**Background**

Data-centre operators often feed four 25 Gbit/s servers from one 100 Gbit/s switch port. They need a passive direct-attach breakout cable for this, with one QSFP28 plug and four SFP28 plugs, used within a rack or to the next one. It is bought in hundreds in place of optics, so cost matters a great deal. Yearly volume is 50,000 cables.

**Goals**

- Length 3 m over the plugs, within 0.1 m.
- Each narrow plug carries 25 Gbit/s both ways and identifies the cable to its host.
- Shielding is continuous from cage to cage.
- Each plug is swapped by hand, without tools, while the rack runs and neighbouring ports are full.
- Release pull: at most 12.5 N narrow, 30 N wide.

**Constraints**

- Wide port: SFF-8661, SFF-8679 and SFF-8682. Nose 18.35 x 8.5 mm; two sprung cage flaps hold it 29.6 mm behind its stop face. Card 16.4 x 1 mm, 38 contacts.
- Narrow port: SFF-8432 and SFF-8431. Nose 13.55 x 8.55 mm, open underneath for 10.4 mm and 11.9 mm wide. A sprung cage tongue catches a post 2.65 x 2.6 x 0.65 mm. Card 9.2 x 1 mm, 20 contacts.
- A latched plug holds a 90 N cable pull. The wide plug's cable anchorage holds 125 N, since several servers' runs may be pulled together.
- Outside the cage, soft parts excepted: narrow plug at most 14 mm wide, 12.5 mm high and 30 mm long; wide plug 19, 15 and 45 mm.
- Beyond the plugs, the cable bends to a 25 mm radius.
- Mass at most 700 g.
- Indoor air, 0 to 70 °C.
- Delivered coiled and tied.

# The design

## What the ports leave free

The ports fix both noses, so the freedom lies behind the cage and inside thin walls. The narrow nose is 13.55 mm wide round an 11.9 mm opening, which leaves at most 0.83 mm a side. Beside the wide card there is (18.35 - 16.4)/2 = 0.98 mm.

The governing loads are 90 N through a narrow latch, 125 N at the wide anchorage, and release pulls of 12.5 and 30 N. Neither cable load may reach a solder joint.

## Four legs or one trunk

| Option | At the brief's limits | Result |
|---|---|---|
| Eight-pair trunk with a splitter | About 10 mm thick; at four diameters it bends to 40 mm | Misses 25 mm and adds a splitter |
| Four two-pair legs | 5 mm each; 20 mm at the same ratio | Chosen |

Each leg is bought twinax with 26 AWG conductors, 0.4 mm thick. A 0.25 mm conductor would have about 0.4/0.25 = 1.6 times the skin-effect loss over 3 m.

## Letting go of the narrow cage

| Option | Consequence |
|---|---|
| Swinging bail | Folded up, it encloses the cable, which then stops its crossbar from swinging down |
| Post on a rocker | The 90 N runs through a hinge, and its play moves the latch; the rocker still needs an actuator |
| Fixed post, with a slider that presses the cage's tongue away | Chosen: no moving piece carries the cable load |

The post is cast on the bottom shell. Its root is (2.65 + 0.8)/2 x 2.6 = 4.5 mm², so 90 N gives 20 MPa in shear.

The slider has a finger on each side of the post. Over a 3 mm pull, 20° ramps drive the fingers down by 3 x tan 20° = 1.09 mm. Play and tilt leave about 0.9 mm at the toes, past the 0.65 mm post. Each toe lies straight below the knob that meets the ramp, so the pressing force passes straight through the steel. A pin in the slider's slot ends the stroke, and the same pull then draws the plug out. Two springs push the slider home.

## Wiping the wide cage's flaps

The flaps lie in side pockets behind the latch shoulders. A U-shaped slider runs an arm down each side. A 2 mm pull moves its 26° wipers back and pushes the flaps outward. A moulded slider loses: the channel is only 0.57 mm deep, and a plastic arm that thin has only about 2.5/190 = 1/76 of steel's stiffness against the flaps. The steel arm is 0.4 mm thick. Tabs at the arms' ends run behind lips in the shells and keep them from splaying.

## Keeping cable pull off the solder

A ring clamped straight onto a leg would squeeze the pairs and change their impedance. Instead, a rigid flanged sleeve goes under the braid and the ring crimps the braid onto it. The pairs pass through untouched.

The hexagonal flange sits in a groove of both shells. It stops pull and twist:

- Wide: the bearing face is 86.6 - 60.8 = 25.8 mm², so 125 N gives 5 MPa.
- Narrow: 21.7 - 15.2 = 6.5 mm², so 90 N gives 14 MPa. If the lower shell carries it alone, 28 MPa.

Copper foil round each sleeve is squeezed by 0.1 mm on the diameter, which grounds the braid to the shells. A spring collar with twelve fingers joins the narrow shell to its cage. The wide cage has fingers of its own.

## Closing a nose that has no room for screws

An M2 boss won't fit in 0.98 mm. Each top shell therefore hooks in at the nose, swings shut and takes two M2 screws in the rear block. Notches in the board's edges locate it on ribs, and posts above leave it 0.1 mm of float.

## Materials and processes

At 50,000 wide and 200,000 narrow plugs a year, dies pay for themselves.

| Pieces | Material and process | What it asks of the shape |
|---|---|---|
| Four shell types | Zinc, hot-chamber die cast, nickel plated | Draft; rooms and channels open to the seam or the underside |
| Sliders | 304 stainless, progressive die | One thickness each: 0.4 wide, 0.6 narrow |
| Collar | 301 spring stainless, die and multi-slide | Open seam |
| Pull tabs | TPU, 55 Shore D, moulded over the sliders | A slot that keys the plastic |
| Sleeves | Tinned brass, cold formed | Even wall, trimmed flange |
| Crimp rings | Brass tube, cut | One plain section |
| Guide pin | 304 stainless, headed and knurled | Small head, plain steps |
| Springs | 301 stainless wire, coiled | Pockets that guide them |
| Boards | FR4, etched and plated | Simple outline with notches |

Aluminium would be lighter but usually wants walls of about 1 mm, more than the narrow nose has. Folded sheet can't form post, ramps and flange groove in one piece. The estimated 400 to 600 g leaves room for zinc under the 700 g limit.

Cable, screws, heat-shrink boots, foil, resin and hook-and-loop ties are bought. Labels are die-cut polyester in shallow recesses.

## Order of assembly

1. Mould the tabs on the sliders. Thread each leg through its narrow tab, boots and narrow ring.
2. Strip the legs, slip the wide ring over the bundled braids, push in the sleeves, crimp the rings, shrink the boots and wind the foil.
3. Solder the pairs to the boards, check the wiring and cover the joints with resin.
4. Wide plug: lay in the wired board, slider and springs; hook in the top shell and screw it down.
5. Narrow plug: grease the ramps, fit springs and slider, and press in the pin. Add the wired board and top shell, then spring the collar over the nose.
6. Program, test, label, coil and tie.

## Check against the brief

| Target | Verdict |
|---|---|
| 3 m within 0.1 m | To be tested; set when the legs are cut |
| 25 Gbit/s both ways, identification | To be tested; the boards are drawn bare, so contacts, tracks and the identifying memory chips are still to be designed |
| Port sizes | Met as drawn: noses 18.35 x 8.5 and 13.55 x 8.55, shoulders at 29.6 mm, cards 16.4 x 1 and 9.2 x 1, narrow opening 10.4 x 11.9, post 2.65 x 2.6 x 0.65; castings to be gauged |
| Continuous shield | To be tested |
| Swap by hand, ports full | To be tested with the release; straight pull, tabs 17.5 and 13.4 mm wide |
| Release 12.5 and 30 N | To be tested; narrow estimated at 8 to 11 N |
| 90 N latched, 125 N anchorage | To be tested; post, flanges and grooves are lightly stressed by the sums above, 5 to 28 MPa where die-cast zinc yields at about 200, but crimps and cages need pull tests |
| Narrow 14 x 12.5 x 30 mm | Met: 13.55 x 11.2 x 23 |
| Wide 19 x 15 x 45 mm | Met: 18.35 x 13.5 x 40.5 |
| 25 mm bend | To be tested on the bought cable |
| 700 g | To be tested; estimated at 400 to 600 g |
| 0 to 70 °C | To be tested |
| Coiled and tied | Met: two ties |
| Low cost | Not costed; cable, die and assembly prices must be asked for before release |

Weak spots that stay open:

- The narrow screw holes leave 0.4 mm of floor; 5 mm screws in holes 1 mm shallower would leave 1.4 mm. Under its label the wide floor is 0.75 - 0.1 = 0.65 mm thick, and the caster must confirm that it fills.
- Both bottom shells need upright shut-offs in their dies, which will wear, so they must be replaceable inserts.
- The narrow release depends on a small tilt, so play in it needs testing. So does the slider's 2.2 mm neck, which the pull also bends.
- The narrow tab's root clears the boot by only about 0.2 mm when pulled; a thinner skin over the steel tongue would widen that.
- The boards have no rails for panel handling yet.
- At 30 N, each wide slider lug may see 15 x 1.35/(2.5 x 0.4²/6) = 300 MPa at its bend. Annealed 304 yields at about 210 MPa, so the strip must be ordered cold-rolled. So must the narrow strip: with 12.5 N at the knobs, 3 mm above the neck, that may see 12.5 x 3/(2.2 x 0.6²/6) = 280 MPa.

design.py (build123d, millimetres) builds the pieces and their assembly, and ends with product, the parts list, where each made piece names the folder of its shop programs. Part 1 of 2:

FILE: design.py
"""100G passive breakout cable, QSFP28 to 4 x SFP28, 3 m, coiled and tied as it is shipped."""

from collections import namedtuple
from functools import cache
from math import cos, radians, sin, tan

from build123d import *


# A plug's pieces share its frame: y = 0 at the shoulder of the rear block, the nose toward -y, z = 0 on the nose's underside.
DRAFT, REAR_DRAFT, CORE_DRAFT = 0.5, 1.25, 2
EDGE_R = 0.4
PLAY, SLIDE_PLAY, GRIP = 0.1, 0.15, 0.1  # between cast faces; beside a slider; of the saddles on the ground foil
Q_SHEET, Q_RELIEF, S_SHEET, S_RELIEF = 0.4, 0.5, 0.6, 0.8  # the sliders, bent to an inner radius of one thickness
TAB_T, TAB_SKIN = 1.2, 0.6
LABEL_T, LABEL_R = 0.1, 1.5
THREAD, TAP_DRILL, CLEAR_HOLE, COUNTERBORE, HEAD_D, HEAD_H = 2, 1.6, 2.2, 3.9, 3.5, 1.3  # M2
RUN_OUT = 0.65  # of the tap past the screw, and of the drill past the tap
SPRING_D, SPRING_WIRE = 1.5, 0.2
CARD_Z, CARD_T, FINGER_PITCH = 2.25, 1.0, 0.8  # SFF-8431 and SFF-8679 paddle cards
CARD_TOP = CARD_Z + CARD_T
NOTCH_L, NOTCH_DEPTH, POST, TRACK_AIR = 2, 1, 1, 0.4  # the shells touch a card at its edges only, and keep TRACK_AIR off its tracks

# Cable: two shielded 26 AWG pairs a leg
LEG_D, LEG_PITCH = 5, 5.1
PAIR_W, PAIR_H, PAIR_GAP, FOIL_T = 2.75, 1.4, 0.05, 0.15
WIRE_D, WIRE_X, DRAIN_D, DRAIN_X, STRIPPED = 0.4, 0.68, 0.25, 1.65, 2.6
RESIN_L, RESIN_H = 3.4, 1.3
# A flanged sleeve lies in the shells and reaches under the braid, which a ring is crimped onto: four diameters, the flange's hexagon, and where flange and ring lie
Anchor = namedtuple("Anchor", "bore post braid ring flats flange crimp")

# Wide plug: QSFP module, SFF-8661
Q_W, Q_H, Q_L = 18.35, 8.5, 52.4
Q_STOP = -48.2
Q_SHOULDER = Q_STOP + 29.6
Q_RECESS_W, Q_RECESS_DEPTH = 16.15, 1.6
Q_FRONT, Q_HOOD_Z = Q_STOP + 3.9, 5.75
Q_LIP_W, Q_LIP_T, Q_LIP_END = 14.8, 0.65, Q_STOP - 2  # the lip under the card enters the relief in the host's SFF-8682 connector
Q_CARD_W, Q_CARD_EDGE, Q_CARD_END = 16.4, Q_STOP - 2.5, -24
Q_BLOCK, Q_CHIN, Q_BROW, Q_SEAM = 17, 1.6, 3.4, 4.25
Q_CHANNEL_X, Q_CHANNEL_H, Q_POCKET_X, Q_NOTCH_H, Q_NOTCH_L = 8.6, 5.6, 7.6, 2.1, 3.1
Q_LEAD_OUT = (0.35, 0.7)  # deep, long: a cage's flap that is wiped out so far rides over the latch shoulder
Q_SCREW, Q_SCREW_L, Q_SEAT = (6.8, 4.7), 8, 0.2
Q_LABEL_W, Q_LABEL = 16.3, (-41.5, -1.8)
Q_WALL, Q_BLOCK_WALL, Q_END_WALL = 0.75, 1.2, 1.2
Q_BAY_X, Q_BAY, Q_WAIST_X, Q_THROAT_X = 8.3, (-43, -22.5), 6.75, 4.15
Q_FOOT_L, Q_FOOT_H, Q_RIB_Y, Q_POSTS = 1.2, 1.9, -36, (-40, -29)
Q_STROKE, Q_ARM_X, Q_ARM_H, Q_DIP, Q_TUCK, Q_TIP_H = 2, 8.9, 5.3, 1, 0.25, 1.8
Q_KINKS = (-10.5, -14, -18.65, -20.7, -21.5)  # into the dip, its floor, up the 26 degree wiper, its crest, the tucked tip
Q_ARM_END, Q_KEEPER_L, Q_KEEPER_H = -17.8, 2, 6.8  # an arm ends in two tabs that run behind lips of the shells
Q_LUG_Y, Q_LUG_X, Q_LUG_H, Q_LANCE = 7.25, 6.8, 2.5, (5.1, 8.3)
Q_SPRING_X, Q_SPRING = 7.55, (Q_LUG_Y + Q_SHEET, Q_BLOCK - Q_END_WALL)
Q_YOKE, Q_YOKE_Z = (Q_BLOCK + 0.3, Q_BLOCK + 5.5), 11.1
Q_TONGUE_W, Q_TONGUE_L, Q_KEY, Q_KEY_Y = 9, 4, (5, 1.4), 2  # the tab is moulded through this slot
Q_STEM_W, Q_RING_Y, Q_RING_D, Q_RING_BAND = 6, 52.5, 17.5, 1.25
Q_BOOT_D, Q_BOOT, Q_BOOT_END = 11, (11.6, 11.2), 40.5  # over the crimp ring; over the four jackets
Q_SLEEVE = Anchor(bore=7.4, post=8.6, braid=9.2, ring=10, flats=10, flange=(10.5, 11.7), crimp=(Q_BLOCK + 0.2, 26))
Q_BUNDLE_Y, Q_FLARE = 2, 4  # where the pairs' wrap ends; from the crimp to the four jackets
Q_PAIR_X, Q_PAIR_END = (-4.95, -1.65, 1.65, 4.95), (-27.5, -25)  # on the card's top, and staggered on its underside

# Narrow plug: SFP module, SFF-8432
S_W, S_H, S_L = 13.55, 8.55, 47.5
S_TIP_W, S_TIP_L = 13.4, 6.8
S_MOUTH_W, S_MOUTH_END = 11.9, 10.4 - S_L
S_CARD_W, S_CARD_EDGE = 9.2, 3.2 - S_L
TOOTH_W, TOOTH_H, TOOTH = 2.65, 0.65, (-5.1, -2.5)  # SFF-8432 latch post
S_BLOCK, S_CHIN, S_BROW, S_SEAM = 11, 1, 1.2, 4.6
S_BRIDGE, S_SEAM_R = 2.7 - S_L, 1.7
S_HOOK_W, S_HOOK = 9, (S_BRIDGE - 1.4, S_BRIDGE + PLAY)
S_FORK_W, S_PAD_END = 4.6, -5.9
S_DOT_D, S_DOT_DEPTH, S_DOT = 1, 0.5, (2.5, 0)  # the small hole in each side of the rear block
S_SCREW, S_SCREW_L, S_SEAT = (5, 7.2), 6, 7.2
S_LABEL_W, S_LABEL = 11.3, (-42.3, -13.2)
S_FLOOR, S_ROOF, S_BAY_X, S_BAY = 0.85, 7.65, 5.75, (S_MOUTH_END + 1, -6.6)
S_BOARD_W, S_BOARD_END, S_RIB_Y, S_POSTS = 11, -17, -28, (-31, -25)
S_PAIR_X, S_PAIR_END = (-2.4, 2.4), -20.5
S_WAIST_X, S_WAIST_END, S_WAIST_FLOOR, S_HUMP, S_HUMP_Z = 3.6, 2.5, 2.8, (-12.4, -3.5), 3.5  # the pairs pass over the release
S_STROKE, RAMP, LIP_RAMP = 3, 20, 24  # the slider's fingers run down the greased ramps, and home over the lips
TOE_Y, TOE_Z, KNOB_Z, S_TIP, S_LIP = -5.6, 0.05, 2.5, (-11.2, 3.3), (-7.7, 0.75)
S_CHEEK_Y, S_CHEEK_Z, S_GROOVE_W = (0.2, 2.2), 2, 1
S_STRIP_W, S_STRIP_Z = 6, -0.5
S_CHANNEL_X, S_CHANNEL_Z = S_STRIP_W / 2 + SLIDE_PLAY, S_STRIP_Z + S_SHEET / 2 + PLAY
S_CHEEK_X, S_NECK_W, S_FOLD_Z = (S_FORK_W - S_SHEET) / 2, S_FORK_W - 4 * S_SHEET, S_STRIP_Z + 1.5 * S_SHEET
S_PAD_W = 2 * S_CHEEK_X + S_GROOVE_W
S_SPRING, S_SPRING_Z = (S_CHEEK_Y[1], S_BLOCK - 0.7), S_CHANNEL_Z + 0.7
S_YOKE, S_YOKE_W, S_EAR_Z = (S_BLOCK - 0.05, S_BLOCK + 2.2), 11, 2
S_TONGUE_W, S_TONGUE_L, S_KEY, S_KEY_Y = 7, 3.4, (4.2, 1), 1.5  # the tab is moulded through this slot
S_TAB_SLOPE = 27  # the soft tab bends round its leg and straightens when pulled; it is drawn with one kink
S_OVAL, S_OVAL_BAND, S_WAIST_W, S_RING_Y, S_RING, S_RING_BAND = (6.7, 11.4), 2.1, 5.8, 32.9, (5.2, 7.2), 1.1
S_OVAL_Y = S_OVAL[1] - S_OVAL_BAND
PIN_Y, PIN_HEAD_D, PIN_HEAD_H = 9.4, 2.3, 0.35
TILT_PLAY = 0.35  # the slider tilts between the shell and the pin's head
PIN_D, PIN_GRIP, PIN_L, PIN_HOLE_L, PIN_STEP_D, PIN_STEP_L = 1, 0.04, 2.2, 3, 1.4, S_SHEET + TILT_PLAY
COLLAR_T, COLLAR_L, COLLAR_SEAM, COLLAR_SEAT = 0.1, 12.5, 0.2, 0.12  # its front edge lies below the nose's faces
S_PANEL, S_PANEL_H = (S_TIP_L - S_L, -COLLAR_L - PLAY), 6.6  # a raised panel on each side gives the nose its full width, and leads the cage onto the collar
BARB_W, BARB_ROOT, BARB, BARB_SLIT = 3, -9.5, 0.27, 0.3
SLIT_END, FINGER_ROOT, FINGER_CREST, FINGER_TIP, FINGER_RISE = -4.4, -4, -0.9, -0.3, 0.43
FINGER_GROOVE, FINGER_GROOVE_Y = 0.3, -1.2  # lets the fingers' tips dip
TOP_FINGERS, SIDE_FINGERS, UNDER_FINGERS = (4, 3.1, 2.55), (3, 2.55, 2.05), (2, 8.8, 3)  # count, pitch, width
S_SLEEVE = Anchor(bore=3.5, post=4.2, braid=4.7, ring=5.35, flats=5, flange=(7, 7.8), crimp=(S_BLOCK + 0.2, 17))  # its ring as crimped on the bare braid
S_OPEN_RING = S_SLEEVE._replace(braid=5.2, ring=5.8)  # until then the ring slides over jacket and braid
S_JACKET_Y = S_SLEEVE.crimp[1] + 1  # the jacket ends behind the sleeve, under the boot
S_BOOT_D, S_BOOT_END = 6.4, 23

# Coil: the four legs run as one square bundle, inward on the lower level and outward on the upper
COIL_R, TIE_W, TIE_T, TIE_LAP, TIE_ANGLES = 84, 12, 1.2, 18, (155, 25)
COIL_Z = TIE_T - 0.3 + (3 * LEG_PITCH + LEG_D) / 2
TURNS = ((1, -0.5), (0, -0.5), (-1, -0.5), (-1, 0.5), (0, 0.5), (1, 0.5))  # each turn's place in the coil's section, in bundle widths
CROSSOVERS, CROSSOVER = (-120, -120, -80, -40, -40), 50  # where each turn begins to pass to the next place, over so many degrees
COIL_START, COIL_END, COIL_STEP = 160, -5 * 360 + 20, 20
CORNERS = ((-1, 1), (1, 1), (-1, -1), (1, -1))  # each leg's corner of the bundle: outward, upward
Q_LIES = (-104, -48, -1, 0, 180)  # x, y, heading, pitch, roll
S_LIE = ((89.5, -56.5, -4.5, 17, 64), (102, -66.5, -1, 25, 146), (111, -52.5, 9, 4, 95), (124, -48, 10, 4, 2))


def span(middle, size):
    return middle - size / 2, middle + size / 2


def across(y):
    """The plane square to a plug's axis at y; it faces the nose."""
    return Plane.XZ.offset(-y)


def both(part):
    return [part, part.mirror(Plane.YZ)]


def block(xs, ys, zs, taper=0, r=0):
    """A block that narrows by its draft from zs[0] toward zs[1], with upright corners of radius r."""
    base = Plane((sum(xs) / 2, sum(ys) / 2, zs[0]), (1, 0, 0), (0, 0, zs[1] - zs[0]))
    with BuildPart() as part:
        with BuildSketch(base) as plan:
            Rectangle(xs[1] - xs[0], ys[1] - ys[0])
            if r:
                fillet(plan.vertices(), r)
        extrude(amount=abs(zs[1] - zs[0]))
        if taper:
            draft(part.faces().sort_by(Axis.Z)[1:-1], base, taper)
    return part.part


def cored(half_width, ys, seam, floor):
    """A room that a die's core leaves, from the seam to its floor."""
    room = block((-half_width, half_width), ys, (seam, floor), CORE_DRAFT, 0.65)
    return room.fillet(0.4, room.edges().group_by(Axis.Z)[0 if floor < seam else -1])


def sideways(outline, xs):
    """An outline of (y, z) drawn across the plug from xs[0] to xs[1]."""
    with BuildPart() as part:
        with BuildSketch(Plane.YZ.offset(xs[0])):
            Polygon(*outline, align=None)
        extrude(amount=xs[1] - xs[0], dir=(1, 0, 0))
    return part.part


def upright(outline, zs):
    """An outline of (x, y) drawn up from zs[0] to zs[1]."""
    with BuildPart() as part:
        with BuildSketch(Plane.XY.offset(zs[0])):
            Polygon(*outline, align=None)
        extrude(amount=zs[1] - zs[0], dir=(0, 0, 1))
    return part.part


def rod(size, ys, z, r=0):
    """A round (one size) or round-cornered (two sizes) length along the plug's axis."""
    with BuildPart() as part:
        with BuildSketch(across(ys[1])), Locations((0, z)):
            RectangleRounded(*size, r) if r else Circle(size / 2)
        extrude(amount=ys[1] - ys[0])
    return part.part


def tube(outside, inside, ys, z):
    return rod(outside, ys, z) - rod(inside, ys, z)


def flared(d, size, r, ys, z):
    """A length that swells from the diameter d to a round-cornered section, as a wrap does from the crimp to the four jackets."""
    corner = Vector(size[0] / 2 - r, size[1] / 2 - r).length + r
    with BuildPart() as part:
        add(Solid.make_cone(d / 2, corner + 0.1, Q_FLARE, Plane((0, ys[0], z), z_dir=(0, 1, 0))))
        add(rod(2 * corner + 0.2, (ys[0] + Q_FLARE, ys[1]), z))
        add(rod(size, ys, z, r), mode=Mode.INTERSECT)
    return part.part


def barrel(width, zs, seam, ys, r=EDGE_R, taper=DRAFT):
    """A length of a plug's outside, widest at the seam."""
    low, high = (width / 2 - abs(z - seam) * tan(radians(taper)) for z in zs)
    with BuildPart() as part:
        with BuildSketch(across(ys[1])) as section:
            Polygon((-low, zs[0]), (low, zs[0]), (width / 2, seam), (high, zs[1]), (-high, zs[1]), (-width / 2, seam), align=None)
            fillet(section.vertices().group_by(Axis.Y)[0] + section.vertices().group_by(Axis.Y)[-1], r)
        extrude(amount=ys[1] - ys[0])
    return part.part


def drafted_ends(width, ys, seam, lead_in):
    """What a plug's outside is trimmed to: draft on both ends, and a lead-in (deep, long) at the tip's corners."""
    tip, wide = width / 2 - lead_in[0], width / 2 + 2 * lead_in[0]
    side = [(tip, ys[0]), (wide, ys[0] + 3 * lead_in[1]), (wide, ys[1])]
    with BuildPart() as part:
        with BuildSketch(Plane.XY.offset(seam)):
            Polygon(*side, *[(-x, y) for x, y in reversed(side)], align=None)
        extrude(amount=8, taper=DRAFT)
        split(bisect_by=Plane((0, ys[1], seam), z_dir=(0, -1, -tan(radians(REAR_DRAFT)))))
        mirror(about=Plane.XY.offset(seam))
    return part.part


def bent(middle_line, t, r=0):
    """The section of a strip that is bent to an inner radius r, or of one thickness."""
    with BuildSketch() as section:
        with BuildLine():
            FilletPolyline(*middle_line, radius=(r or t) + t / 2)
        trace(line_width=t)
    return section.sketch


def screw_seat(at, zs, seam):
    """A clearance hole, and its counterbore from zs[0] to the seat at zs[1], open to the plug's side."""
    return [block((at[0] - COUNTERBORE / 2, at[0] + COUNTERBORE), span(at[1], COUNTERBORE), zs, DRAFT, COUNTERBORE / 2 - 0.1),
            Solid.make_cone(CLEAR_HOLE / 2, CLEAR_HOLE / 2 + 0.05, abs(seam - zs[1]), Plane((*at, zs[1]), z_dir=(0, 0, seam - zs[1])))]


def anchor_seat(sleeve, ys, seam):
    """The saddles, which squeeze the foil round a crimp sleeve, and the groove that keeps its flange from pulling out or turning."""
    with BuildPart() as seat:
        with BuildSketch(across(sleeve.flange[1] + PLAY / 2)), Locations((0, seam)):
            RegularPolygon((sleeve.flats + PLAY) / 2, 6, major_radius=False)
        extrude(amount=sleeve.flange[1] - sleeve.flange[0] + 1.5 * PLAY)
        add(rod(sleeve.post + 2 * FOIL_T - GRIP, ys, seam))
    return seat.part


def tab_root(tongue_w, tongue_l, t):
    """The end of a pull tab that is moulded round a slider's tongue, which begins at y = 0."""
    return block(span(0, tongue_w + 1.6), (0.2, tongue_l + TAB_SKIN), span(0, t + 2 * TAB_SKIN), r=0.8)


def tapped_hole(at, seam, tip):
    """The hole for a screw that ends at z = tip."""
    tap = abs(tip - seam) + RUN_OUT
    drill = tap + RUN_OUT
    with BuildPart() as hole:
        with BuildSketch(Plane.XZ):
            Polygon((0, 0), (THREAD / 2, 0), (THREAD / 2, tap), (TAP_DRILL / 2, tap), (TAP_DRILL / 2, drill), (0, drill + 0.3 * TAP_DRILL), align=None)
        revolve()
    return Plane((*at, seam), z_dir=(0, 0, tip - seam)) * hole.part


# ---------------------------------------------------------------- wide plug
@cache
def qsfp_hollows():
    """All that the two cores leave free: rooms, cable inlet, slider channels, spring pockets and the open nose."""
    out, end = Q_W / 2 + 2, Q_BLOCK + 2
    floor, roof, low, high = Q_WALL, Q_H - Q_WALL, Q_BLOCK_WALL - Q_CHIN - 0.3, Q_H + Q_BROW - Q_BLOCK_WALL
    lug_end, ramp = Q_LUG_Y + Q_SHEET + Q_STROKE, Q_STROKE + 0.5
    shoulder = [(Q_POCKET_X, Q_SHOULDER), (Q_W / 2 - Q_LEAD_OUT[0], Q_SHOULDER), (Q_W / 2, Q_SHOULDER - Q_LEAD_OUT[1]), (out, Q_SHOULDER - Q_LEAD_OUT[1])]
    pocket = Q_LUG_X - 0.2
    with BuildPart() as rooms:
        for bay, nose, rear in ((Q_BAY_X, floor, low), (Q_CARD_W / 2 - POST, roof, high)):
            add(cored(bay, Q_BAY, Q_SEAM, nose))
            add(cored(Q_WAIST_X, (Q_BAY[1] - 3, Q_BLOCK_WALL + 1), Q_SEAM, nose))
            add(cored(Q_THROAT_X, (Q_BLOCK_WALL, Q_SLEEVE.flange[0] - 1.5), Q_SEAM, rear))
            add(cored(pocket - Q_WALL, (Q_SLEEVE.flange[1] + Q_END_WALL, Q_BLOCK - Q_END_WALL), Q_SEAM, rear))
        add(anchor_seat(Q_SLEEVE, (Q_SLEEVE.flange[0] - 2.5, end), Q_SEAM))
        add(both(upright([*shoulder, (out, end), (Q_CHANNEL_X, end), (Q_CHANNEL_X, Q_KINKS[0] + ramp), (Q_POCKET_X, Q_KINKS[1] + ramp)], span(Q_SEAM, Q_CHANNEL_H))))
        for z in span(Q_SEAM, Q_KEEPER_H + 2 * SLIDE_PLAY):
            add(both(block(span(Q_ARM_X - Q_DIP, Q_SHEET + 2 * SLIDE_PLAY), (Q_ARM_END - 0.3, Q_ARM_END + Q_KEEPER_L + Q_STROKE + 0.3), (Q_SEAM, z), 2 * DRAFT)))
        add(both(block((Q_POCKET_X, out), (Q_SHOULDER - Q_NOTCH_L, Q_SHOULDER), span(Q_SEAM, Q_NOTCH_H))))
        add(both(upright([(pocket, Q_LUG_Y), (Q_CHANNEL_X, Q_LUG_Y), (Q_CHANNEL_X, lug_end + 0.3), (Q_CHANNEL_X - 0.3, lug_end), (pocket, lug_end)], span(Q_SEAM, Q_LUG_H + 2 * SLIDE_PLAY))))
        add(both(block((pocket, Q_CHANNEL_X), Q_SPRING, span(Q_SEAM, SPRING_D + 0.2))))
        add(block((-out, out), (-Q_L - 2, Q_FRONT), (Q_LIP_T, Q_HOOD_Z)))
    return rooms.part


@cache
def qsfp_body():
    """Both shells as one."""
    with BuildPart() as body:
        add(barrel(Q_W, (0, Q_H), Q_SEAM, (-Q_L, 0)))
        add(barrel(Q_W, (-Q_CHIN, Q_H + Q_BROW), Q_SEAM, (0, Q_BLOCK)))
        add(drafted_ends(Q_W, (-Q_L, Q_BLOCK), Q_SEAM, (0.6, 1.2)), mode=Mode.INTERSECT)
        add(qsfp_hollows(), mode=Mode.SUBTRACT)
    return body.part


@cache
def make_qsfp_top_shell(tapped=True):
    out, toe = Q_W / 2 + 1, Q_BAY[0] + Q_FOOT_L
    with BuildPart() as shell:
        add(block((-out, out), (-Q_L, Q_BLOCK), (Q_SEAM, Q_H + Q_BROW)))
        add(block((-out, out), (Q_FRONT, Q_BAY[0]), (CARD_TOP + TRACK_AIR, Q_SEAM)))  # front wall
        add(both(sideways([(Q_FRONT, 0), (toe, 0), (toe, Q_FOOT_H), (Q_BAY[0], Q_FOOT_H), (Q_BAY[0], Q_SEAM), (Q_FRONT, Q_SEAM)], (Q_BAY_X, out))))  # nose hooks
        add(qsfp_body(), mode=Mode.INTERSECT)
        add(block(span(0, Q_RECESS_W), (-Q_L - 1, Q_STOP), (Q_H, Q_H - Q_RECESS_DEPTH)), mode=Mode.SUBTRACT)  # ends in the stop face
        add(both(block((Q_CARD_W / 2 - POST, Q_CARD_W / 2), Q_POSTS, (Q_SEAM, CARD_TOP + PLAY), CORE_DRAFT)))  # posts over the board, which floats by their play
        if tapped:
            add(both(tapped_hole(Q_SCREW, Q_SEAM, Q_SEAT + Q_SCREW_L)), mode=Mode.SUBTRACT)
    return shell.part


def card_slot(half_width, ys, seam):
    """Where a card passes through a bottom shell's front wall: it lies on a land at each edge."""
    return [block((-half_width, half_width), ys, (CARD_Z, seam)), block(span(0, 2 * (half_width - POST)), ys, (CARD_Z, CARD_Z - TRACK_AIR))]

@cache
def make_qsfp_bottom_shell():
    out, tongue, heel = Q_W / 2 + 1, Q_BAY[0] + 0.1, Q_BAY[0] + Q_FOOT_L + 0.3
    seat = Q_CARD_W / 2 - NOTCH_DEPTH + 0.1
    with BuildPart() as shell:
        add(block((-out, out), (Q_FRONT, Q_BLOCK), (-Q_CHIN, Q_SEAM)))
        add(block(span(0, Q_LIP_W), (Q_LIP_END, Q_FRONT + 2), (0, Q_LIP_T), r=0.8))
        add(qsfp_body(), mode=Mode.INTERSECT)
        add(both(block((seat - 0.1, Q_BAY_X + 0.3), (Q_BAY[0] - 0.5, Q_CARD_END), (Q_WALL, CARD_Z), CORE_DRAFT)))  # ledges under the board
        add(both(block((seat, Q_BAY_X + 0.3), span(Q_RIB_Y, NOTCH_L - 0.1), (CARD_Z, CARD_TOP - 0.1), CORE_DRAFT, 0.5)))  # ribs in its notches
        add(card_slot(Q_BAY_X, (Q_FRONT, heel), Q_SEAM), mode=Mode.SUBTRACT)
        add(both(sideways([(Q_FRONT, 0), (heel, 0), (heel, Q_FOOT_H + PLAY), (tongue, Q_FOOT_H + PLAY), (tongue, Q_SEAM - 0.35), (heel, Q_SEAM), (Q_FRONT, Q_SEAM)], (Q_BAY_X - 0.1, out))), mode=Mode.SUBTRACT)  # tongues
        add(block(span(0, Q_LABEL_W + 0.3), (Q_LABEL[0] - 0.15, Q_LABEL[1] + 0.15), (0, LABEL_T), r=LABEL_R), mode=Mode.SUBTRACT)
        for cut in screw_seat(Q_SCREW, (-Q_CHIN, Q_SEAT), Q_SEAM):
            add(both(cut), mode=Mode.SUBTRACT)
    return shell.part


Q_ARM_LINE = [(Q_ARM_X, Q_YOKE[1]), *zip((Q_ARM_X, Q_ARM_X - Q_DIP, Q_ARM_X - Q_DIP, Q_ARM_X, Q_ARM_X - Q_TUCK), Q_KINKS)]


@cache
def make_qsfp_slider():
    low, high = span(Q_SEAM, Q_ARM_H)
    with BuildPart() as slider:
        with BuildSketch(Plane.XY.offset(low)):
            add(bent(Q_ARM_LINE, Q_SHEET))
        extrude(amount=Q_ARM_H, dir=(0, 0, 1))
        add([block((0, Q_W), (Q_KINKS[-1] - 1, Q_ARM_END), (z, Q_SEAM + way * Q_TIP_H / 2)) for z, way in ((low, -1), (high, 1))], mode=Mode.SUBTRACT)  # the narrow tip wipes the cage's flap out
        add(block(span(Q_ARM_X - Q_DIP, Q_SHEET), (Q_ARM_END, Q_ARM_END + Q_KEEPER_L), span(Q_SEAM, Q_KEEPER_H)))
        add(sideways([(Q_YOKE[0], low), (Q_YOKE[1], low), (Q_YOKE[1], high)], (0, Q_W)), mode=Mode.SUBTRACT)
        add(block((0, Q_W), Q_LANCE, span(Q_SEAM, Q_LUG_H + 2 * Q_RELIEF)), mode=Mode.SUBTRACT)
        with BuildSketch(Plane.XY.offset(Q_SEAM)):
            add(bent([(Q_ARM_X, Q_LANCE[1]), (Q_ARM_X, Q_LUG_Y + Q_SHEET / 2), (Q_LUG_X, Q_LUG_Y + Q_SHEET / 2)], Q_SHEET))
        extrude(amount=Q_LUG_H / 2, both=True)
        with BuildSketch(across(Q_YOKE[1])):
            add(bent([(Q_ARM_X, high), (Q_ARM_X, Q_YOKE_Z), (0, Q_YOKE_Z)], Q_SHEET))
        extrude(amount=Q_YOKE[1] - Q_YOKE[0], dir=(0, -1, 0))
        mirror(about=Plane.YZ)
        add(block(span(0, Q_TONGUE_W), (Q_YOKE[1], Q_YOKE[1] + Q_TONGUE_L), span(Q_YOKE_Z, Q_SHEET)))
        with BuildSketch(Plane.XY.offset(Q_YOKE_Z)), Locations((0, Q_YOKE[1] + Q_KEY_Y)):
            SlotOverall(*Q_KEY)
        extrude(amount=Q_SHEET, both=True, mode=Mode.SUBTRACT)
    return slider.part


Q_TAB_PLANE = Plane((0, Q_YOKE[1], Q_YOKE_Z))


@cache
def make_qsfp_pull_tab(on_slider=True):
    with BuildPart() as tab:
        with BuildSketch() as plan:
            with Locations((0, Q_RING_Y)):
                Circle(Q_RING_D / 2)
            with Locations((0, Q_TONGUE_L)):
                Rectangle(Q_STEM_W, Q_RING_Y - Q_TONGUE_L, align=(Align.CENTER, Align.MIN))
            fillet(plan.vertices().filter_by_position(Axis.Y, Q_RING_Y - Q_RING_D / 2, Q_RING_Y - 1), 8)
            with Locations((0, Q_RING_Y)):
                Circle(Q_RING_D / 2 - Q_RING_BAND, mode=Mode.SUBTRACT)
        extrude(amount=TAB_T / 2, both=True)
        fillet(tab.edges().group_by(Axis.Z)[0] + tab.edges().group_by(Axis.Z)[-1], 0.3)
        add(tab_root(Q_TONGUE_W, Q_TONGUE_L, Q_SHEET))
        if on_slider:
            add(Q_TAB_PLANE.to_local_coords(make_qsfp_slider()), mode=Mode.SUBTRACT)
    return tab.part


def qsfp_jackets(end):
    """From the crimp, where the four braids part, to the wrap round the four jackets, as far as y = end."""
    return flared(Q_SLEEVE.braid, (LEG_PITCH + LEG_D,) * 2, LEG_D / 2, (Q_SLEEVE.crimp[1], end), Q_SEAM)


def make_qsfp_boot():
    """Heat-shrink tube, as shrunk."""
    with BuildPart() as boot:
        add(tube(Q_BOOT_D, Q_SLEEVE.ring, Q_SLEEVE.crimp, Q_SEAM))
        add(flared(Q_BOOT_D, Q_BOOT, 3.1, (Q_SLEEVE.crimp[1], Q_BOOT_END), Q_SEAM))
        add(qsfp_jackets(Q_BOOT_END), mode=Mode.SUBTRACT)
    return boot.part


# ---------------------------------------------------------------- narrow plug
@cache
def sfp_mouth():
    """The room for the host's connector, open underneath."""
    lean = S_ROOF * tan(radians(DRAFT))
    room = block(span(0, S_MOUTH_W + 2 * lean), (-S_L - 2, S_MOUTH_END + lean), (0, S_ROOF), DRAFT)
    return room.fillet(0.3, room.edges().group_by(Axis.Z)[-1])


def barb_notches():
    side, front = S_W / 2 - COLLAR_SEAT, -COLLAR_L - PLAY
    return both(upright([(side - BARB, front), (S_W, front), (S_W, BARB_ROOT), (side - 0.1, BARB_ROOT), (side - BARB, front + 0.4)], span(S_H / 2, BARB_W + 0.4)))


@cache
def sfp_bottom_hollows():
    """The closed room for card and pairs, with a hump over the release, in which the slider's two tips lie on their lips."""
    with BuildPart() as rooms:
        add(cored(S_BAY_X, S_BAY, S_SEAM, S_FLOOR))
        add(cored(S_WAIST_X, (S_BAY[1] - 2, S_WAIST_END), S_SEAM, S_WAIST_FLOOR))
        add(block((-S_WAIST_X - 0.2, S_WAIST_X + 0.2), S_HUMP, (S_FLOOR, S_HUMP_Z), CORE_DRAFT), mode=Mode.SUBTRACT)
        add(both(block(span(S_CHEEK_X, S_GROOVE_W), (S_TIP[0] - 0.3, S_LIP[0]), (S_HUMP_Z, S_LIP[1]))))
        add(card_slot(S_CARD_W / 2 + PLAY, (S_MOUTH_END - 1, S_BAY[0] + 1), S_SEAM))
        add(anchor_seat(S_SLEEVE, (S_WAIST_END - 1, S_BLOCK + 2), S_SEAM))
    return rooms.part


def sfp_release_rooms():
    """Under the floor: the slider's channel, and on each side of the tooth a groove with its ramp, and a spring's pocket."""
    ramp = [(y, KNOB_Z + PLAY / 2 - (y - TOE_Y) * tan(radians(RAMP))) for y in (TOE_Y - 0.9, TOE_Y + S_STROKE)]
    roof, end = S_CHEEK_Z + SLIDE_PLAY, S_CHEEK_Y[1] + S_STROKE + 0.3
    groove = [(S_LIP[0], -S_CHIN), (S_LIP[0], ramp[0][1]), *ramp, (ramp[1][0] + 1.2, roof), (end, roof), (end, -S_CHIN)]
    return [block((-S_CHANNEL_X, S_CHANNEL_X), (-0.2, S_BLOCK), (-S_CHIN, S_CHANNEL_Z)), *both(sideways(groove, span(S_CHEEK_X, S_GROOVE_W))),
            *both(block(span(S_CHEEK_X, SPRING_D + 2 * PLAY), (0, S_SPRING[1]), (S_CHANNEL_Z, S_SPRING_Z + SPRING_D / 2 + PLAY)))]


@cache
def sfp_top_hollows():
    with BuildPart() as rooms:
        add(cored(S_BAY_X - POST - 0.1, S_BAY, S_SEAM, S_ROOF))
        add(cored(S_WAIST_X, (S_BAY[1] - 2, S_WAIST_END), S_SEAM, S_ROOF - FINGER_GROOVE))
        add(anchor_seat(S_SLEEVE, (S_WAIST_END - 1, S_BLOCK + 2), S_SEAM))
    return rooms.part


@cache
def sfp_body():
    """Both shells as one."""
    with BuildPart() as body:
        with BuildSketch(Plane.YZ), Locations((sum(S_PANEL) / 2, S_H / 2)):
            RectangleRounded(S_PANEL[1] - S_PANEL[0], S_PANEL_H, 0.6)
        extrude(amount=S_W, both=True)
        add(barrel(S_W, (0, S_H), S_SEAM, (-S_L, 0)), mode=Mode.INTERSECT)
        add(barrel(S_TIP_W, (0, S_H), S_SEAM, (-S_L, S_PANEL[1]), 0.15))
        add(barrel(S_W - 2 * COLLAR_SEAT, (COLLAR_SEAT, S_H - COLLAR_SEAT), S_SEAM, (S_PANEL[1], FINGER_GROOVE_Y)))
        add(barrel(S_W - 2 * FINGER_GROOVE, (FINGER_GROOVE, S_H - FINGER_GROOVE), S_SEAM, (FINGER_GROOVE_Y, 0)))
        add(barrel(S_W, (-S_CHIN, S_H + S_BROW), S_SEAM, (0, S_BLOCK), taper=REAR_DRAFT))
        add(block(span(0, S_PAD_W), (S_PAD_END, 0), (0, FINGER_GROOVE)))
        add(drafted_ends(S_TIP_W, (-S_L, S_BLOCK), S_SEAM, (0.15, 0.6)), mode=Mode.INTERSECT)
        add([sideways([(-S_L, z), (0.6 - S_L, z), (-S_L, z + drop)], span(0, S_W)) for z, drop in ((0, 0.6), (S_H, -0.4))], mode=Mode.SUBTRACT)
        add([sfp_mouth(), *barb_notches()], mode=Mode.SUBTRACT)
    return body.part


def sfp_top_zone(gap=0):
    """The top shell's share of the body: over the seam, which sweeps up behind the nose bridge."""
    with BuildPart() as zone:
        add(block(span(0, S_W + 2), (S_BRIDGE + gap, S_BLOCK + 1), (S_SEAM, S_H + S_BROW + 1)))
        fillet(zone.edges().filter_by(Axis.X).group_by(Axis.Z)[0].sort_by(Axis.Y)[0], S_SEAM_R)
    return zone.part


def sfp_tooth():
    """The SFF-8432 latch post, with its lead-in."""
    with BuildPart() as tooth:
        add(upright([(-TOOTH_W / 2, TOOTH[1]), (-0.4, TOOTH[0]), (0.4, TOOTH[0]), (TOOTH_W / 2, TOOTH[1])], (-TOOTH_H, 0)))
        add(sideways([(TOOTH[0], 0), (TOOTH[0], -TOOTH_H), (TOOTH[1] - 1, -TOOTH_H)], span(0, TOOTH_W)), mode=Mode.SUBTRACT)
    return tooth.part


@cache
def make_sfp_bottom_shell(drilled=True):
    seat = S_BOARD_W / 2 - NOTCH_DEPTH + 0.1
    with BuildPart() as shell:
        add(sfp_body())
        add(sfp_top_zone(), mode=Mode.SUBTRACT)
        add(sfp_bottom_hollows(), mode=Mode.SUBTRACT)
        add(sfp_release_rooms(), mode=Mode.SUBTRACT)
        add(sfp_tooth())
        add(both(block((seat - 0.1, S_BAY_X + 0.3), (S_POSTS[0], S_BOARD_END), (S_FLOOR, CARD_Z), CORE_DRAFT)))  # ledges under the board
        add(both(block((seat, S_BAY_X + 0.6), span(S_RIB_Y, NOTCH_L - 0.1), (CARD_Z, CARD_TOP - 0.1), CORE_DRAFT, 0.5)))  # ribs in its notches
        if drilled:
            add(both(tapped_hole(S_SCREW, S_SEAM, S_SEAT - S_SCREW_L)), mode=Mode.SUBTRACT)
            with Locations(Location((0, PIN_Y, S_CHANNEL_Z), (180, 0, 0))):
                Hole(PIN_D / 2, PIN_HOLE_L)
            with Locations(*[Location((side * S_W / 2, *S_DOT), (0, side * 90, 0)) for side in (1, -1)]):
                Hole(S_DOT_D / 2, S_DOT_DEPTH)
    return shell.part


@cache
def make_sfp_top_shell():
    with BuildPart() as shell:
        add(sfp_body())
        add(sfp_top_zone(PLAY), mode=Mode.INTERSECT)
        add(sfp_top_hollows(), mode=Mode.SUBTRACT)
        add(sideways([(S_HOOK[1], S_ROOF), (S_HOOK[1], S_ROOF - PLAY), (S_HOOK[0], S_ROOF - PLAY), (S_HOOK[0], S_ROOF - 0.8), (S_BRIDGE + 1.5, S_ROOF - 1), (S_BRIDGE + 2.5, S_ROOF)], span(0, S_HOOK_W)))  # tongue under the bridge
        add(block(span(0, S_CARD_W), (S_MOUTH_END + PLAY, S_BAY[0]), (S_SEAM, CARD_TOP + TRACK_AIR), CORE_DRAFT))  # front wall
        add(both(block((S_BAY_X - POST - 0.1, S_BAY_X - 0.1), S_POSTS, (S_SEAM, CARD_TOP + PLAY), CORE_DRAFT)))  # posts over the board, which floats by their play
        add(block(span(0, S_LABEL_W + 0.3), (S_LABEL[0] - 0.15, S_LABEL[1] + 0.15), (S_H, S_H - LABEL_T), r=LABEL_R), mode=Mode.SUBTRACT)
        for cut in screw_seat(S_SCREW, (S_H + S_BROW, S_SEAT), S_SEAM):
            add(both(cut), mode=Mode.SUBTRACT)
    return shell.part


# A cheek and its finger, as (y, z): the knob runs under the ramp, and the toe beneath it presses the cage's tongue off the tooth
S_CHEEK = [(S_CHEEK_Y[1], S_FOLD_Z), (S_CHEEK_Y[1], S_CHEEK_Z), (S_CHEEK_Y[0], S_CHEEK_Z), (TOE_Y + S_STROKE - 0.1, 1.3), (TOE_Y, KNOB_Z), S_TIP,
           (S_TIP[0], TOE_Z + (TOE_Y - S_TIP[0]) * tan(radians(LIP_RAMP))), (TOE_Y, TOE_Z), (-1.2, TOE_Z), (-0.6, S_FOLD_Z), (S_CHEEK_Y[0], S_FOLD_Z)]
S_TAB_PLANE = Plane((0, S_YOKE[1], S_STRIP_Z))
S_LOOP_PLANE = Plane((0, S_TONGUE_L + TAB_SKIN + 0.4, 0), (1, 0, 0), (0, -sin(radians(S_TAB_SLOPE)), cos(radians(S_TAB_SLOPE))))


@cache
def make_sfp_slider():
    with BuildPart() as slider:
        for x, z, ys in ((S_CHEEK_X, S_CHEEK_Z, S_CHEEK_Y), ((S_YOKE_W - S_SHEET) / 2, S_EAR_Z, S_YOKE)):
            with BuildSketch(across(ys[1])):
                add(bent([(-x, z), (-x, S_STRIP_Z), (x, S_STRIP_Z), (x, z)], S_SHEET))
            extrude(amount=ys[1] - ys[0], dir=(0, -1, 0))
        add(both(sideways(S_CHEEK, span(S_CHEEK_X, S_SHEET))))
        with BuildSketch(Plane.XY.offset(S_STRIP_Z)):
            for width, ys in ((S_NECK_W, (S_CHEEK_Y[1], S_YOKE[0])), (S_STRIP_W, (S_CHEEK_Y[1] + S_RELIEF, S_YOKE[0])), (S_TONGUE_W, (S_YOKE[1], S_YOKE[1] + S_TONGUE_L))):
                with Locations((0, sum(ys) / 2)):
                    Rectangle(width, ys[1] - ys[0])
            with Locations((0, PIN_Y - (S_STROKE - PLAY) / 2)):
                SlotCenterToCenter(S_STROKE - PLAY, PIN_STEP_D + 2 * PLAY, rotation=90, mode=Mode.SUBTRACT)
            with Locations((0, S_YOKE[1] + S_KEY_Y)):
                SlotOverall(*S_KEY, mode=Mode.SUBTRACT)
        extrude(amount=S_SHEET / 2, both=True)
    return slider.part


@cache
def make_sfp_pull_tab(on_slider=True):
    """A figure of eight that rises from its root: the leg passes through the oval, and the finger takes the ring."""
    with BuildPart() as loop:
        with BuildSketch() as plan:
            for y, size in ((S_OVAL_Y, S_OVAL), (S_RING_Y, S_RING)):
                with Locations((0, y)):
                    Ellipse(*size)
            with Locations((0, S_OVAL_Y)):
                Rectangle(S_WAIST_W, S_RING_Y - S_OVAL_Y, align=(Align.CENTER, Align.MIN))
            fillet(plan.vertices().filter_by_position(Axis.Y, S_OVAL_Y + 1, S_RING_Y - 1), 4)
            for y, size, band in ((S_OVAL_Y, S_OVAL, S_OVAL_BAND), (S_RING_Y, S_RING, S_RING_BAND)):
                with Locations((0, y)):
                    Ellipse(size[0] - band, size[1] - band, mode=Mode.SUBTRACT)
        extrude(amount=TAB_T / 2, both=True)
        fillet(loop.edges().group_by(Axis.Z)[0] + loop.edges().group_by(Axis.Z)[-1], 0.3)
    with BuildPart() as tab:
        add([tab_root(S_TONGUE_W, S_TONGUE_L, S_SHEET), S_LOOP_PLANE.location * loop.part])
        split(bisect_by=Plane.XY.offset(-S_SHEET / 2 - TAB_SKIN))
        if on_slider:
            add(S_TAB_PLANE.to_local_coords(make_sfp_slider()), mode=Mode.SUBTRACT)
    return tab.part


def make_guide_pin():
    """Its knurled shank is pressed in as far as the step, which keeps the head clear of the slider."""
    with BuildPart() as pin:
        with Locations((0, 0, -PIN_STEP_L)):
            Cylinder(PIN_HEAD_D / 2, PIN_HEAD_H, align=(Align.CENTER, Align.CENTER, Align.MAX))
        fillet(pin.edges().sort_by(Axis.Z)[0], 0.2)
        Cylinder(PIN_STEP_D / 2, PIN_STEP_L, align=(Align.CENTER, Align.CENTER, Align.MAX))
        Cylinder((PIN_D + PIN_GRIP) / 2, PIN_L, align=(Align.CENTER, Align.CENTER, Align.MIN))
        chamfer(pin.edges().sort_by(Axis.Z)[-1], 0.15)
    return pin.part


FINGER_LINE = [(SLIT_END, 0), (FINGER_ROOT, 0), (FINGER_CREST, FINGER_RISE), (FINGER_TIP, FINGER_RISE - 0.1)]  # (y, rise)
BARB_LINE = [(BARB_ROOT + 0.3, 0), (BARB_ROOT, 0), (-COLLAR_L, -BARB)]

@cache
def make_emi_spring_collar():
    proud, gap = COLLAR_T / 2 - COLLAR_SEAT, COLLAR_SEAM / 2
    x, low, high = S_W / 2 + proud, -proud, S_H + proud
    faces = [((0, high), 0, TOP_FINGERS), ((x, S_H / 2), 90, SIDE_FINGERS), ((0, low), 180, UNDER_FINGERS), ((-x, S_H / 2), 270, SIDE_FINGERS)]
    with BuildPart() as collar:
        with BuildSketch(across(SLIT_END)):
            add(bent([(gap, low), (x, low), (x, high), (-x, high), (-x, low), (-gap, low)], COLLAR_T, EDGE_R))
        extrude(amount=COLLAR_L + SLIT_END, dir=(0, -1, 0))
        add(block(span(0, S_PAD_W + 0.3), (S_PAD_END - 0.15, 0), (-1, 1)), mode=Mode.SUBTRACT)  # window for the tooth and the slider's fingers
        add(block((-S_W, S_W), (-COLLAR_L, BARB_LINE[0][0]), span(S_H / 2, BARB_W + 2 * BARB_SLIT)), mode=Mode.SUBTRACT)
        for side in (1, -1):
            with BuildSketch(Plane.XY.offset(S_H / 2)):
                add(bent([(side * (x + rise), y) for y, rise in BARB_LINE], COLLAR_T, EDGE_R))
            extrude(amount=BARB_W / 2, both=True)
        for (u, z), turn, (count, pitch, width) in faces:
            for k in range(count):
                with BuildSketch(Pos(u, 0, z) * Rot(Y=turn) * Plane.YZ.offset((k - (count - 1) / 2) * pitch).location):
                    add(bent(FINGER_LINE, COLLAR_T, EDGE_R))
                extrude(amount=width / 2, both=True)
    return collar.part


def make_sfp_boot():
    """Heat-shrink tube, as shrunk."""
    with BuildPart() as boot:
        add(tube(S_BOOT_D, LEG_D, (S_SLEEVE.crimp[0], S_BOOT_END), S_SEAM))
        fillet(boot.edges().sort_by(SortBy.LENGTH)[-2:].sort_by(Axis.Y)[-1], 0.3)
        add(rod(S_SLEEVE.ring, S_SLEEVE.crimp, S_SEAM), mode=Mode.SUBTRACT)
    return boot.part


# ---------------------------------------------------------------- boards, cable ends and small pieces
def make_crimp_sleeve(sleeve):
    """Its axis is z, from the flange toward the leg."""
    with BuildPart() as post:
        with BuildSketch():
            RegularPolygon(sleeve.flats / 2, 6, major_radius=False)
        extrude(amount=sleeve.flange[1] - sleeve.flange[0])
        Cylinder(sleeve.post / 2, sleeve.crimp[1] - sleeve.flange[0], align=(Align.CENTER, Align.CENTER, Align.MIN))
        Hole(sleeve.bore / 2)
    return post.part


def make_crimp_ring(sleeve):
    # It is crimped to a hexagon under the boot, and is drawn round
    with BuildPart() as ring:
        Cylinder(sleeve.ring / 2, sleeve.crimp[1] - sleeve.crimp[0], align=(Align.CENTER, Align.CENTER, Align.MIN))
        Hole(sleeve.braid / 2)
    return ring.part


def make_ground_foil(sleeve, seam):
    return tube(sleeve.post + 2 * FOIL_T, sleeve.post, (sleeve.flange[1] + 0.2, sleeve.crimp[0] - 0.2), seam)


def board(side, rib_y):
    """A bare board from one side of its outline, with a notch for the shell's rib in each edge."""
    with BuildPart() as card:
        with BuildSketch() as plan:
            Polygon(*side, *[(-x, y) for x, y in reversed(side)], align=None)
            with Locations((side[-1][0], rib_y), (-side[-1][0], rib_y)):
                RectangleRounded(2 * NOTCH_DEPTH, NOTCH_L, 0.5, mode=Mode.SUBTRACT)
        extrude(amount=CARD_T)
    return card.part


def make_qsfp_board():
    x = Q_CARD_W / 2
    return board([(x - 0.3, Q_CARD_EDGE), (x, Q_CARD_EDGE + 0.3), (x, Q_CARD_END)], Q_RIB_Y)


def make_sfp_board():
    x, wide, step = S_CARD_W / 2, S_BOARD_W / 2, S_BAY[0] + 0.6
    return board([(x - 0.3, S_CARD_EDGE), (x, S_CARD_EDGE + 0.3), (x, step), (wide, step + wide - x), (wide, S_BOARD_END)], S_RIB_Y)


@cache
def bare_wires(side):
    """The two conductors of a pair whose insulation ends at the origin, and the drain on that side, bent down onto their pads."""
    with BuildPart() as wires:
        for d, start, x in ((WIRE_D, -WIRE_X, -WIRE_X), (WIRE_D, WIRE_X, WIRE_X), (DRAIN_D, side * (PAIR_W / 2 - 0.2), side * DRAIN_X)):
            with BuildLine() as path:
                FilletPolyline((start, 0.3, PAIR_H / 2), (start, -0.2, PAIR_H / 2), (x, -1, d / 2 - 0.02), (x, -STRIPPED, d / 2 - 0.02), radius=0.4)
            with BuildSketch(path.line ^ 0):
                Circle(d / 2)
            sweep()
    return wires.part


def pair_run(points):
    """A shielded pair through points (x, y, z), toward the nose."""
    with BuildPart() as pair:
        for a, b in zip(points, points[1:]):
            with BuildSketch(across(a[1])), Locations((a[0], a[2])):
                SlotOverall(PAIR_W, PAIR_H)
            extrude(amount=(Vector(b) - Vector(a)).length, dir=Vector(b) - Vector(a))
    return pair.part


# Where pairs end on a card, and their drains' side. At both ends of a pair the drain lies beside the same conductor: TX+ and RD+, or TD- and RX-
Q_JOINTS = [(Pos(0, Q_PAIR_END[0], CARD_TOP), -1), (Pos(0, Q_PAIR_END[1], CARD_Z) * Rot(Y=180), 1)]
S_JOINT = Pos(0, S_PAIR_END, CARD_TOP)


def make_qsfp_cable_end():
    """The eight pairs pass through the sleeve; the four braids are combed out over it."""
    with BuildPart() as end:
        add(rod(Q_SLEEVE.bore, (Q_BUNDLE_Y, Q_SLEEVE.crimp[1]), Q_SEAM))
        add(tube(Q_SLEEVE.braid, Q_SLEEVE.post, Q_SLEEVE.crimp, Q_SEAM))
        add(qsfp_jackets(Q_SLEEVE.crimp[1] + Q_FLARE + 1))
        for (joint, drain), way in zip(Q_JOINTS, (1, -1)):
            on_board = joint.position.Z + way * PAIR_H / 2
            for x in Q_PAIR_X:
                column, row = x / abs(x) * (PAIR_W + PAIR_GAP) / 2, Q_SEAM + way * abs(x / Q_PAIR_X[2]) * (PAIR_H + PAIR_GAP) / 2
                add(pair_run([(column, Q_BUNDLE_Y, row), (x, -11, row), (x, Q_BAY[1], on_board), (x, joint.position.Y, on_board)]))
                add(joint * Pos(X=x) * bare_wires(drain))
    return end.part


def make_sfp_cable_end():
    """The two pairs pass through the sleeve, which is pushed in under the braid; the jacket is cut back behind it."""
    over_hump, on_board = S_HUMP_Z + 0.3 + PAIR_H / 2, CARD_TOP + PAIR_H / 2
    with BuildPart() as end:
        add(rod(S_SLEEVE.bore, (S_SLEEVE.flange[0], S_SLEEVE.crimp[1]), S_SEAM))
        add(tube(S_SLEEVE.braid, S_SLEEVE.post, S_SLEEVE.crimp, S_SEAM))
        add(rod(S_SLEEVE.braid, (S_SLEEVE.crimp[1], S_JACKET_Y), S_SEAM))
        add(rod(LEG_D, (S_JACKET_Y, S_JACKET_Y + 1), S_SEAM))
        for x, tier in zip(S_PAIR_X, (0, PAIR_H + PAIR_GAP)):
            row = S_SEAM - (PAIR_H + PAIR_GAP) / 2 + tier
            add(pair_run([(0, S_SLEEVE.flange[0], row), (0, S_WAIST_END, row), (0.4 * x, S_HUMP[1], over_hump + tier), (x, S_HUMP[0], over_hump), (x, S_BOARD_END + 0.5, on_board), (x, S_PAIR_END, on_board)]))
            add(S_JOINT * Pos(X=x) * bare_wires(1))
    return end.part


def make_joint_resin(pair_xs, drain):
    with BuildPart() as resin:
        add(block(span(drain * 0.25, pair_xs[-1] - pair_xs[0] + 2 * DRAIN_X), (-RESIN_L, 0), (0, RESIN_H)))
        fillet(resin.edges().group_by(Axis.Z)[-1], 0.5)
        add([Pos(X=x) * bare_wires(drain) for x in pair_xs], mode=Mode.SUBTRACT)
    return resin.part


def make_qsfp_label():
    return block(span(0, Q_LABEL_W), Q_LABEL, (0, LABEL_T), r=LABEL_R)


def make_sfp_label():
    return block(span(0, S_LABEL_W), S_LABEL, (0, LABEL_T), r=LABEL_R)


def make_spring(ends):
    with BuildPart() as spring:
        Cylinder(SPRING_D / 2, ends[1] - ends[0], align=(Align.CENTER, Align.CENTER, Align.MIN))
        Hole(SPRING_D / 2 - SPRING_WIRE)
    return spring.part


def make_screw(length):
    """JIS B 1111 M2 pan head screw with a cross recess."""
    with BuildPart() as screw:
        Cylinder(HEAD_D / 2, HEAD_H, align=(Align.CENTER, Align.CENTER, Align.MIN))
        fillet(screw.edges().sort_by(Axis.Z)[-1], 0.7)
        Cylinder(THREAD / 2, length, align=(Align.CENTER, Align.CENTER, Align.MAX))
        chamfer(screw.edges().sort_by(Axis.Z)[0], 0.2)
        with BuildSketch(Plane.XZ, Plane.YZ):
            Polygon((-1.05, HEAD_H), (-0.3, 0.2), (0.3, 0.2), (1.05, HEAD_H), align=None)
        extrude(amount=0.25, both=True, mode=Mode.SUBTRACT)
    return screw.part


def make_tie():
    """Hook-and-loop tape, once round the coil's section, its end lapped on top."""
    wide, high = 5 * LEG_PITCH + LEG_D - 0.6, 3 * LEG_PITCH + LEG_D - 0.6
    with BuildPart() as tie:
        add(rod((wide + 2 * TIE_T, high + 2 * TIE_T), span(0, TIE_W), 0, LEG_D / 2 + TIE_T))
        add(rod((wide, high), span(0, TIE_W), 0, LEG_D / 2), mode=Mode.SUBTRACT)
        add(block((wide / 2 - LEG_D / 2 - TIE_LAP, wide / 2 - LEG_D / 2), span(0, TIE_W), (high / 2 + TIE_T, high / 2 + 2 * TIE_T), r=1))
    return tie.part


# ---------------------------------------------------------------- how it lies
def lying(x, y, heading, pitch, roll, axis_z, pieces):
    """The place of a plug whose axis passes over (x, y) at its shoulder, lowered until it touches the floor."""
    turned = Pos(x, y) * Rot(Z=heading) * Rot(X=pitch) * Rot(Y=roll) * Pos(Z=-axis_z)
    return Pos(Z=-min((turned * piece).bounding_box().min.Z for piece in pieces)) * turned


def along(*point):
    """The place of a round piece whose z runs along the plug, from that point toward the leg."""
    return Pos(*point) * Rot(X=-90)


def at(place, *point):
    return list((place * Pos(*point)).position)


def way(place, *direction):
    return list((place * Pos(*direction)).position - place.position)


def on_coil(angle, out, up):
    """Where a leg lies at that angle, which falls by 360 a turn; out and up give its corner of the bundle."""
    turn = min(int((COIL_START - angle) // 360), len(CROSSOVERS) - 1)
    u = min(max((CROSSOVERS[turn] - 360 * turn - angle) / CROSSOVER, 0), 1)
    r, z = (2 * LEG_PITCH * (a + (b - a) * u * u * (3 - 2 * u)) for a, b in zip(TURNS[turn], TURNS[turn + 1]))
    r += COIL_R + out * LEG_PITCH / 2
    return Vector(r * cos(radians(angle)), r * sin(radians(angle)), COIL_Z + z + up * LEG_PITCH / 2)


def leg(wide, narrow, out, up):
    """A leg's way from the wide boot, round the coil and through the narrow tab's oval to its crimp sleeve."""
    start = [(at(wide, out * LEG_PITCH / 2, y, Q_SEAM - up * LEG_PITCH / 2), way(wide, 0, 1, 0)) for y in (Q_SLEEVE.crimp[1] + Q_FLARE + 1, Q_BOOT_END)]
    coil = [(list(on_coil(a, out, up)), list((on_coil(a - 1, out, up) - on_coil(a + 1, out, up)).normalized())) for a in range(COIL_START, COIL_END - 1, -COIL_STEP)]
    end = [(at(narrow, 0, y, S_SEAM), way(narrow, 0, -1, 0)) for y in (S_BOOT_END + 12, S_BLOCK - 1)]
    return {"d": LEG_D, "finish": "black plastic", "through": [["frame", *point] for point in start + coil + end]}


if __name__ == "__main__":
    SIDES = (1, -1)
    sfp_bottom, sfp_top, sfp_slider, collar = make_sfp_bottom_shell(), make_sfp_top_shell(), make_sfp_slider(), make_emi_spring_collar()
    sfp_tab, sfp_board, sfp_end, sfp_boot, sfp_label = make_sfp_pull_tab(), make_sfp_board(), make_sfp_cable_end(), make_sfp_boot(), make_sfp_label()
    sleeve, ring, foil, pin = make_crimp_sleeve(S_SLEEVE), make_crimp_ring(S_SLEEVE), make_ground_foil(S_SLEEVE, S_SEAM), make_guide_pin()
    latch_spring, return_spring, tie = make_spring(S_SPRING), make_spring(Q_SPRING), make_tie()
    long_screw, short_screw, sfp_resin = make_screw(Q_SCREW_L), make_screw(S_SCREW_L), make_joint_resin(S_PAIR_X, 1)
    upper_resin, lower_resin = (joint * make_joint_resin(Q_PAIR_X, drain) for joint, drain in Q_JOINTS)
    wide = lying(*Q_LIES, Q_SEAM, [make_qsfp_top_shell()])
    pin_at = Pos(0, PIN_Y, S_CHANNEL_Z)
    narrow = [lying(*lie, S_SEAM, [sfp_bottom, sfp_top, sfp_slider, collar, pin_at * pin]) for lie in S_LIE]
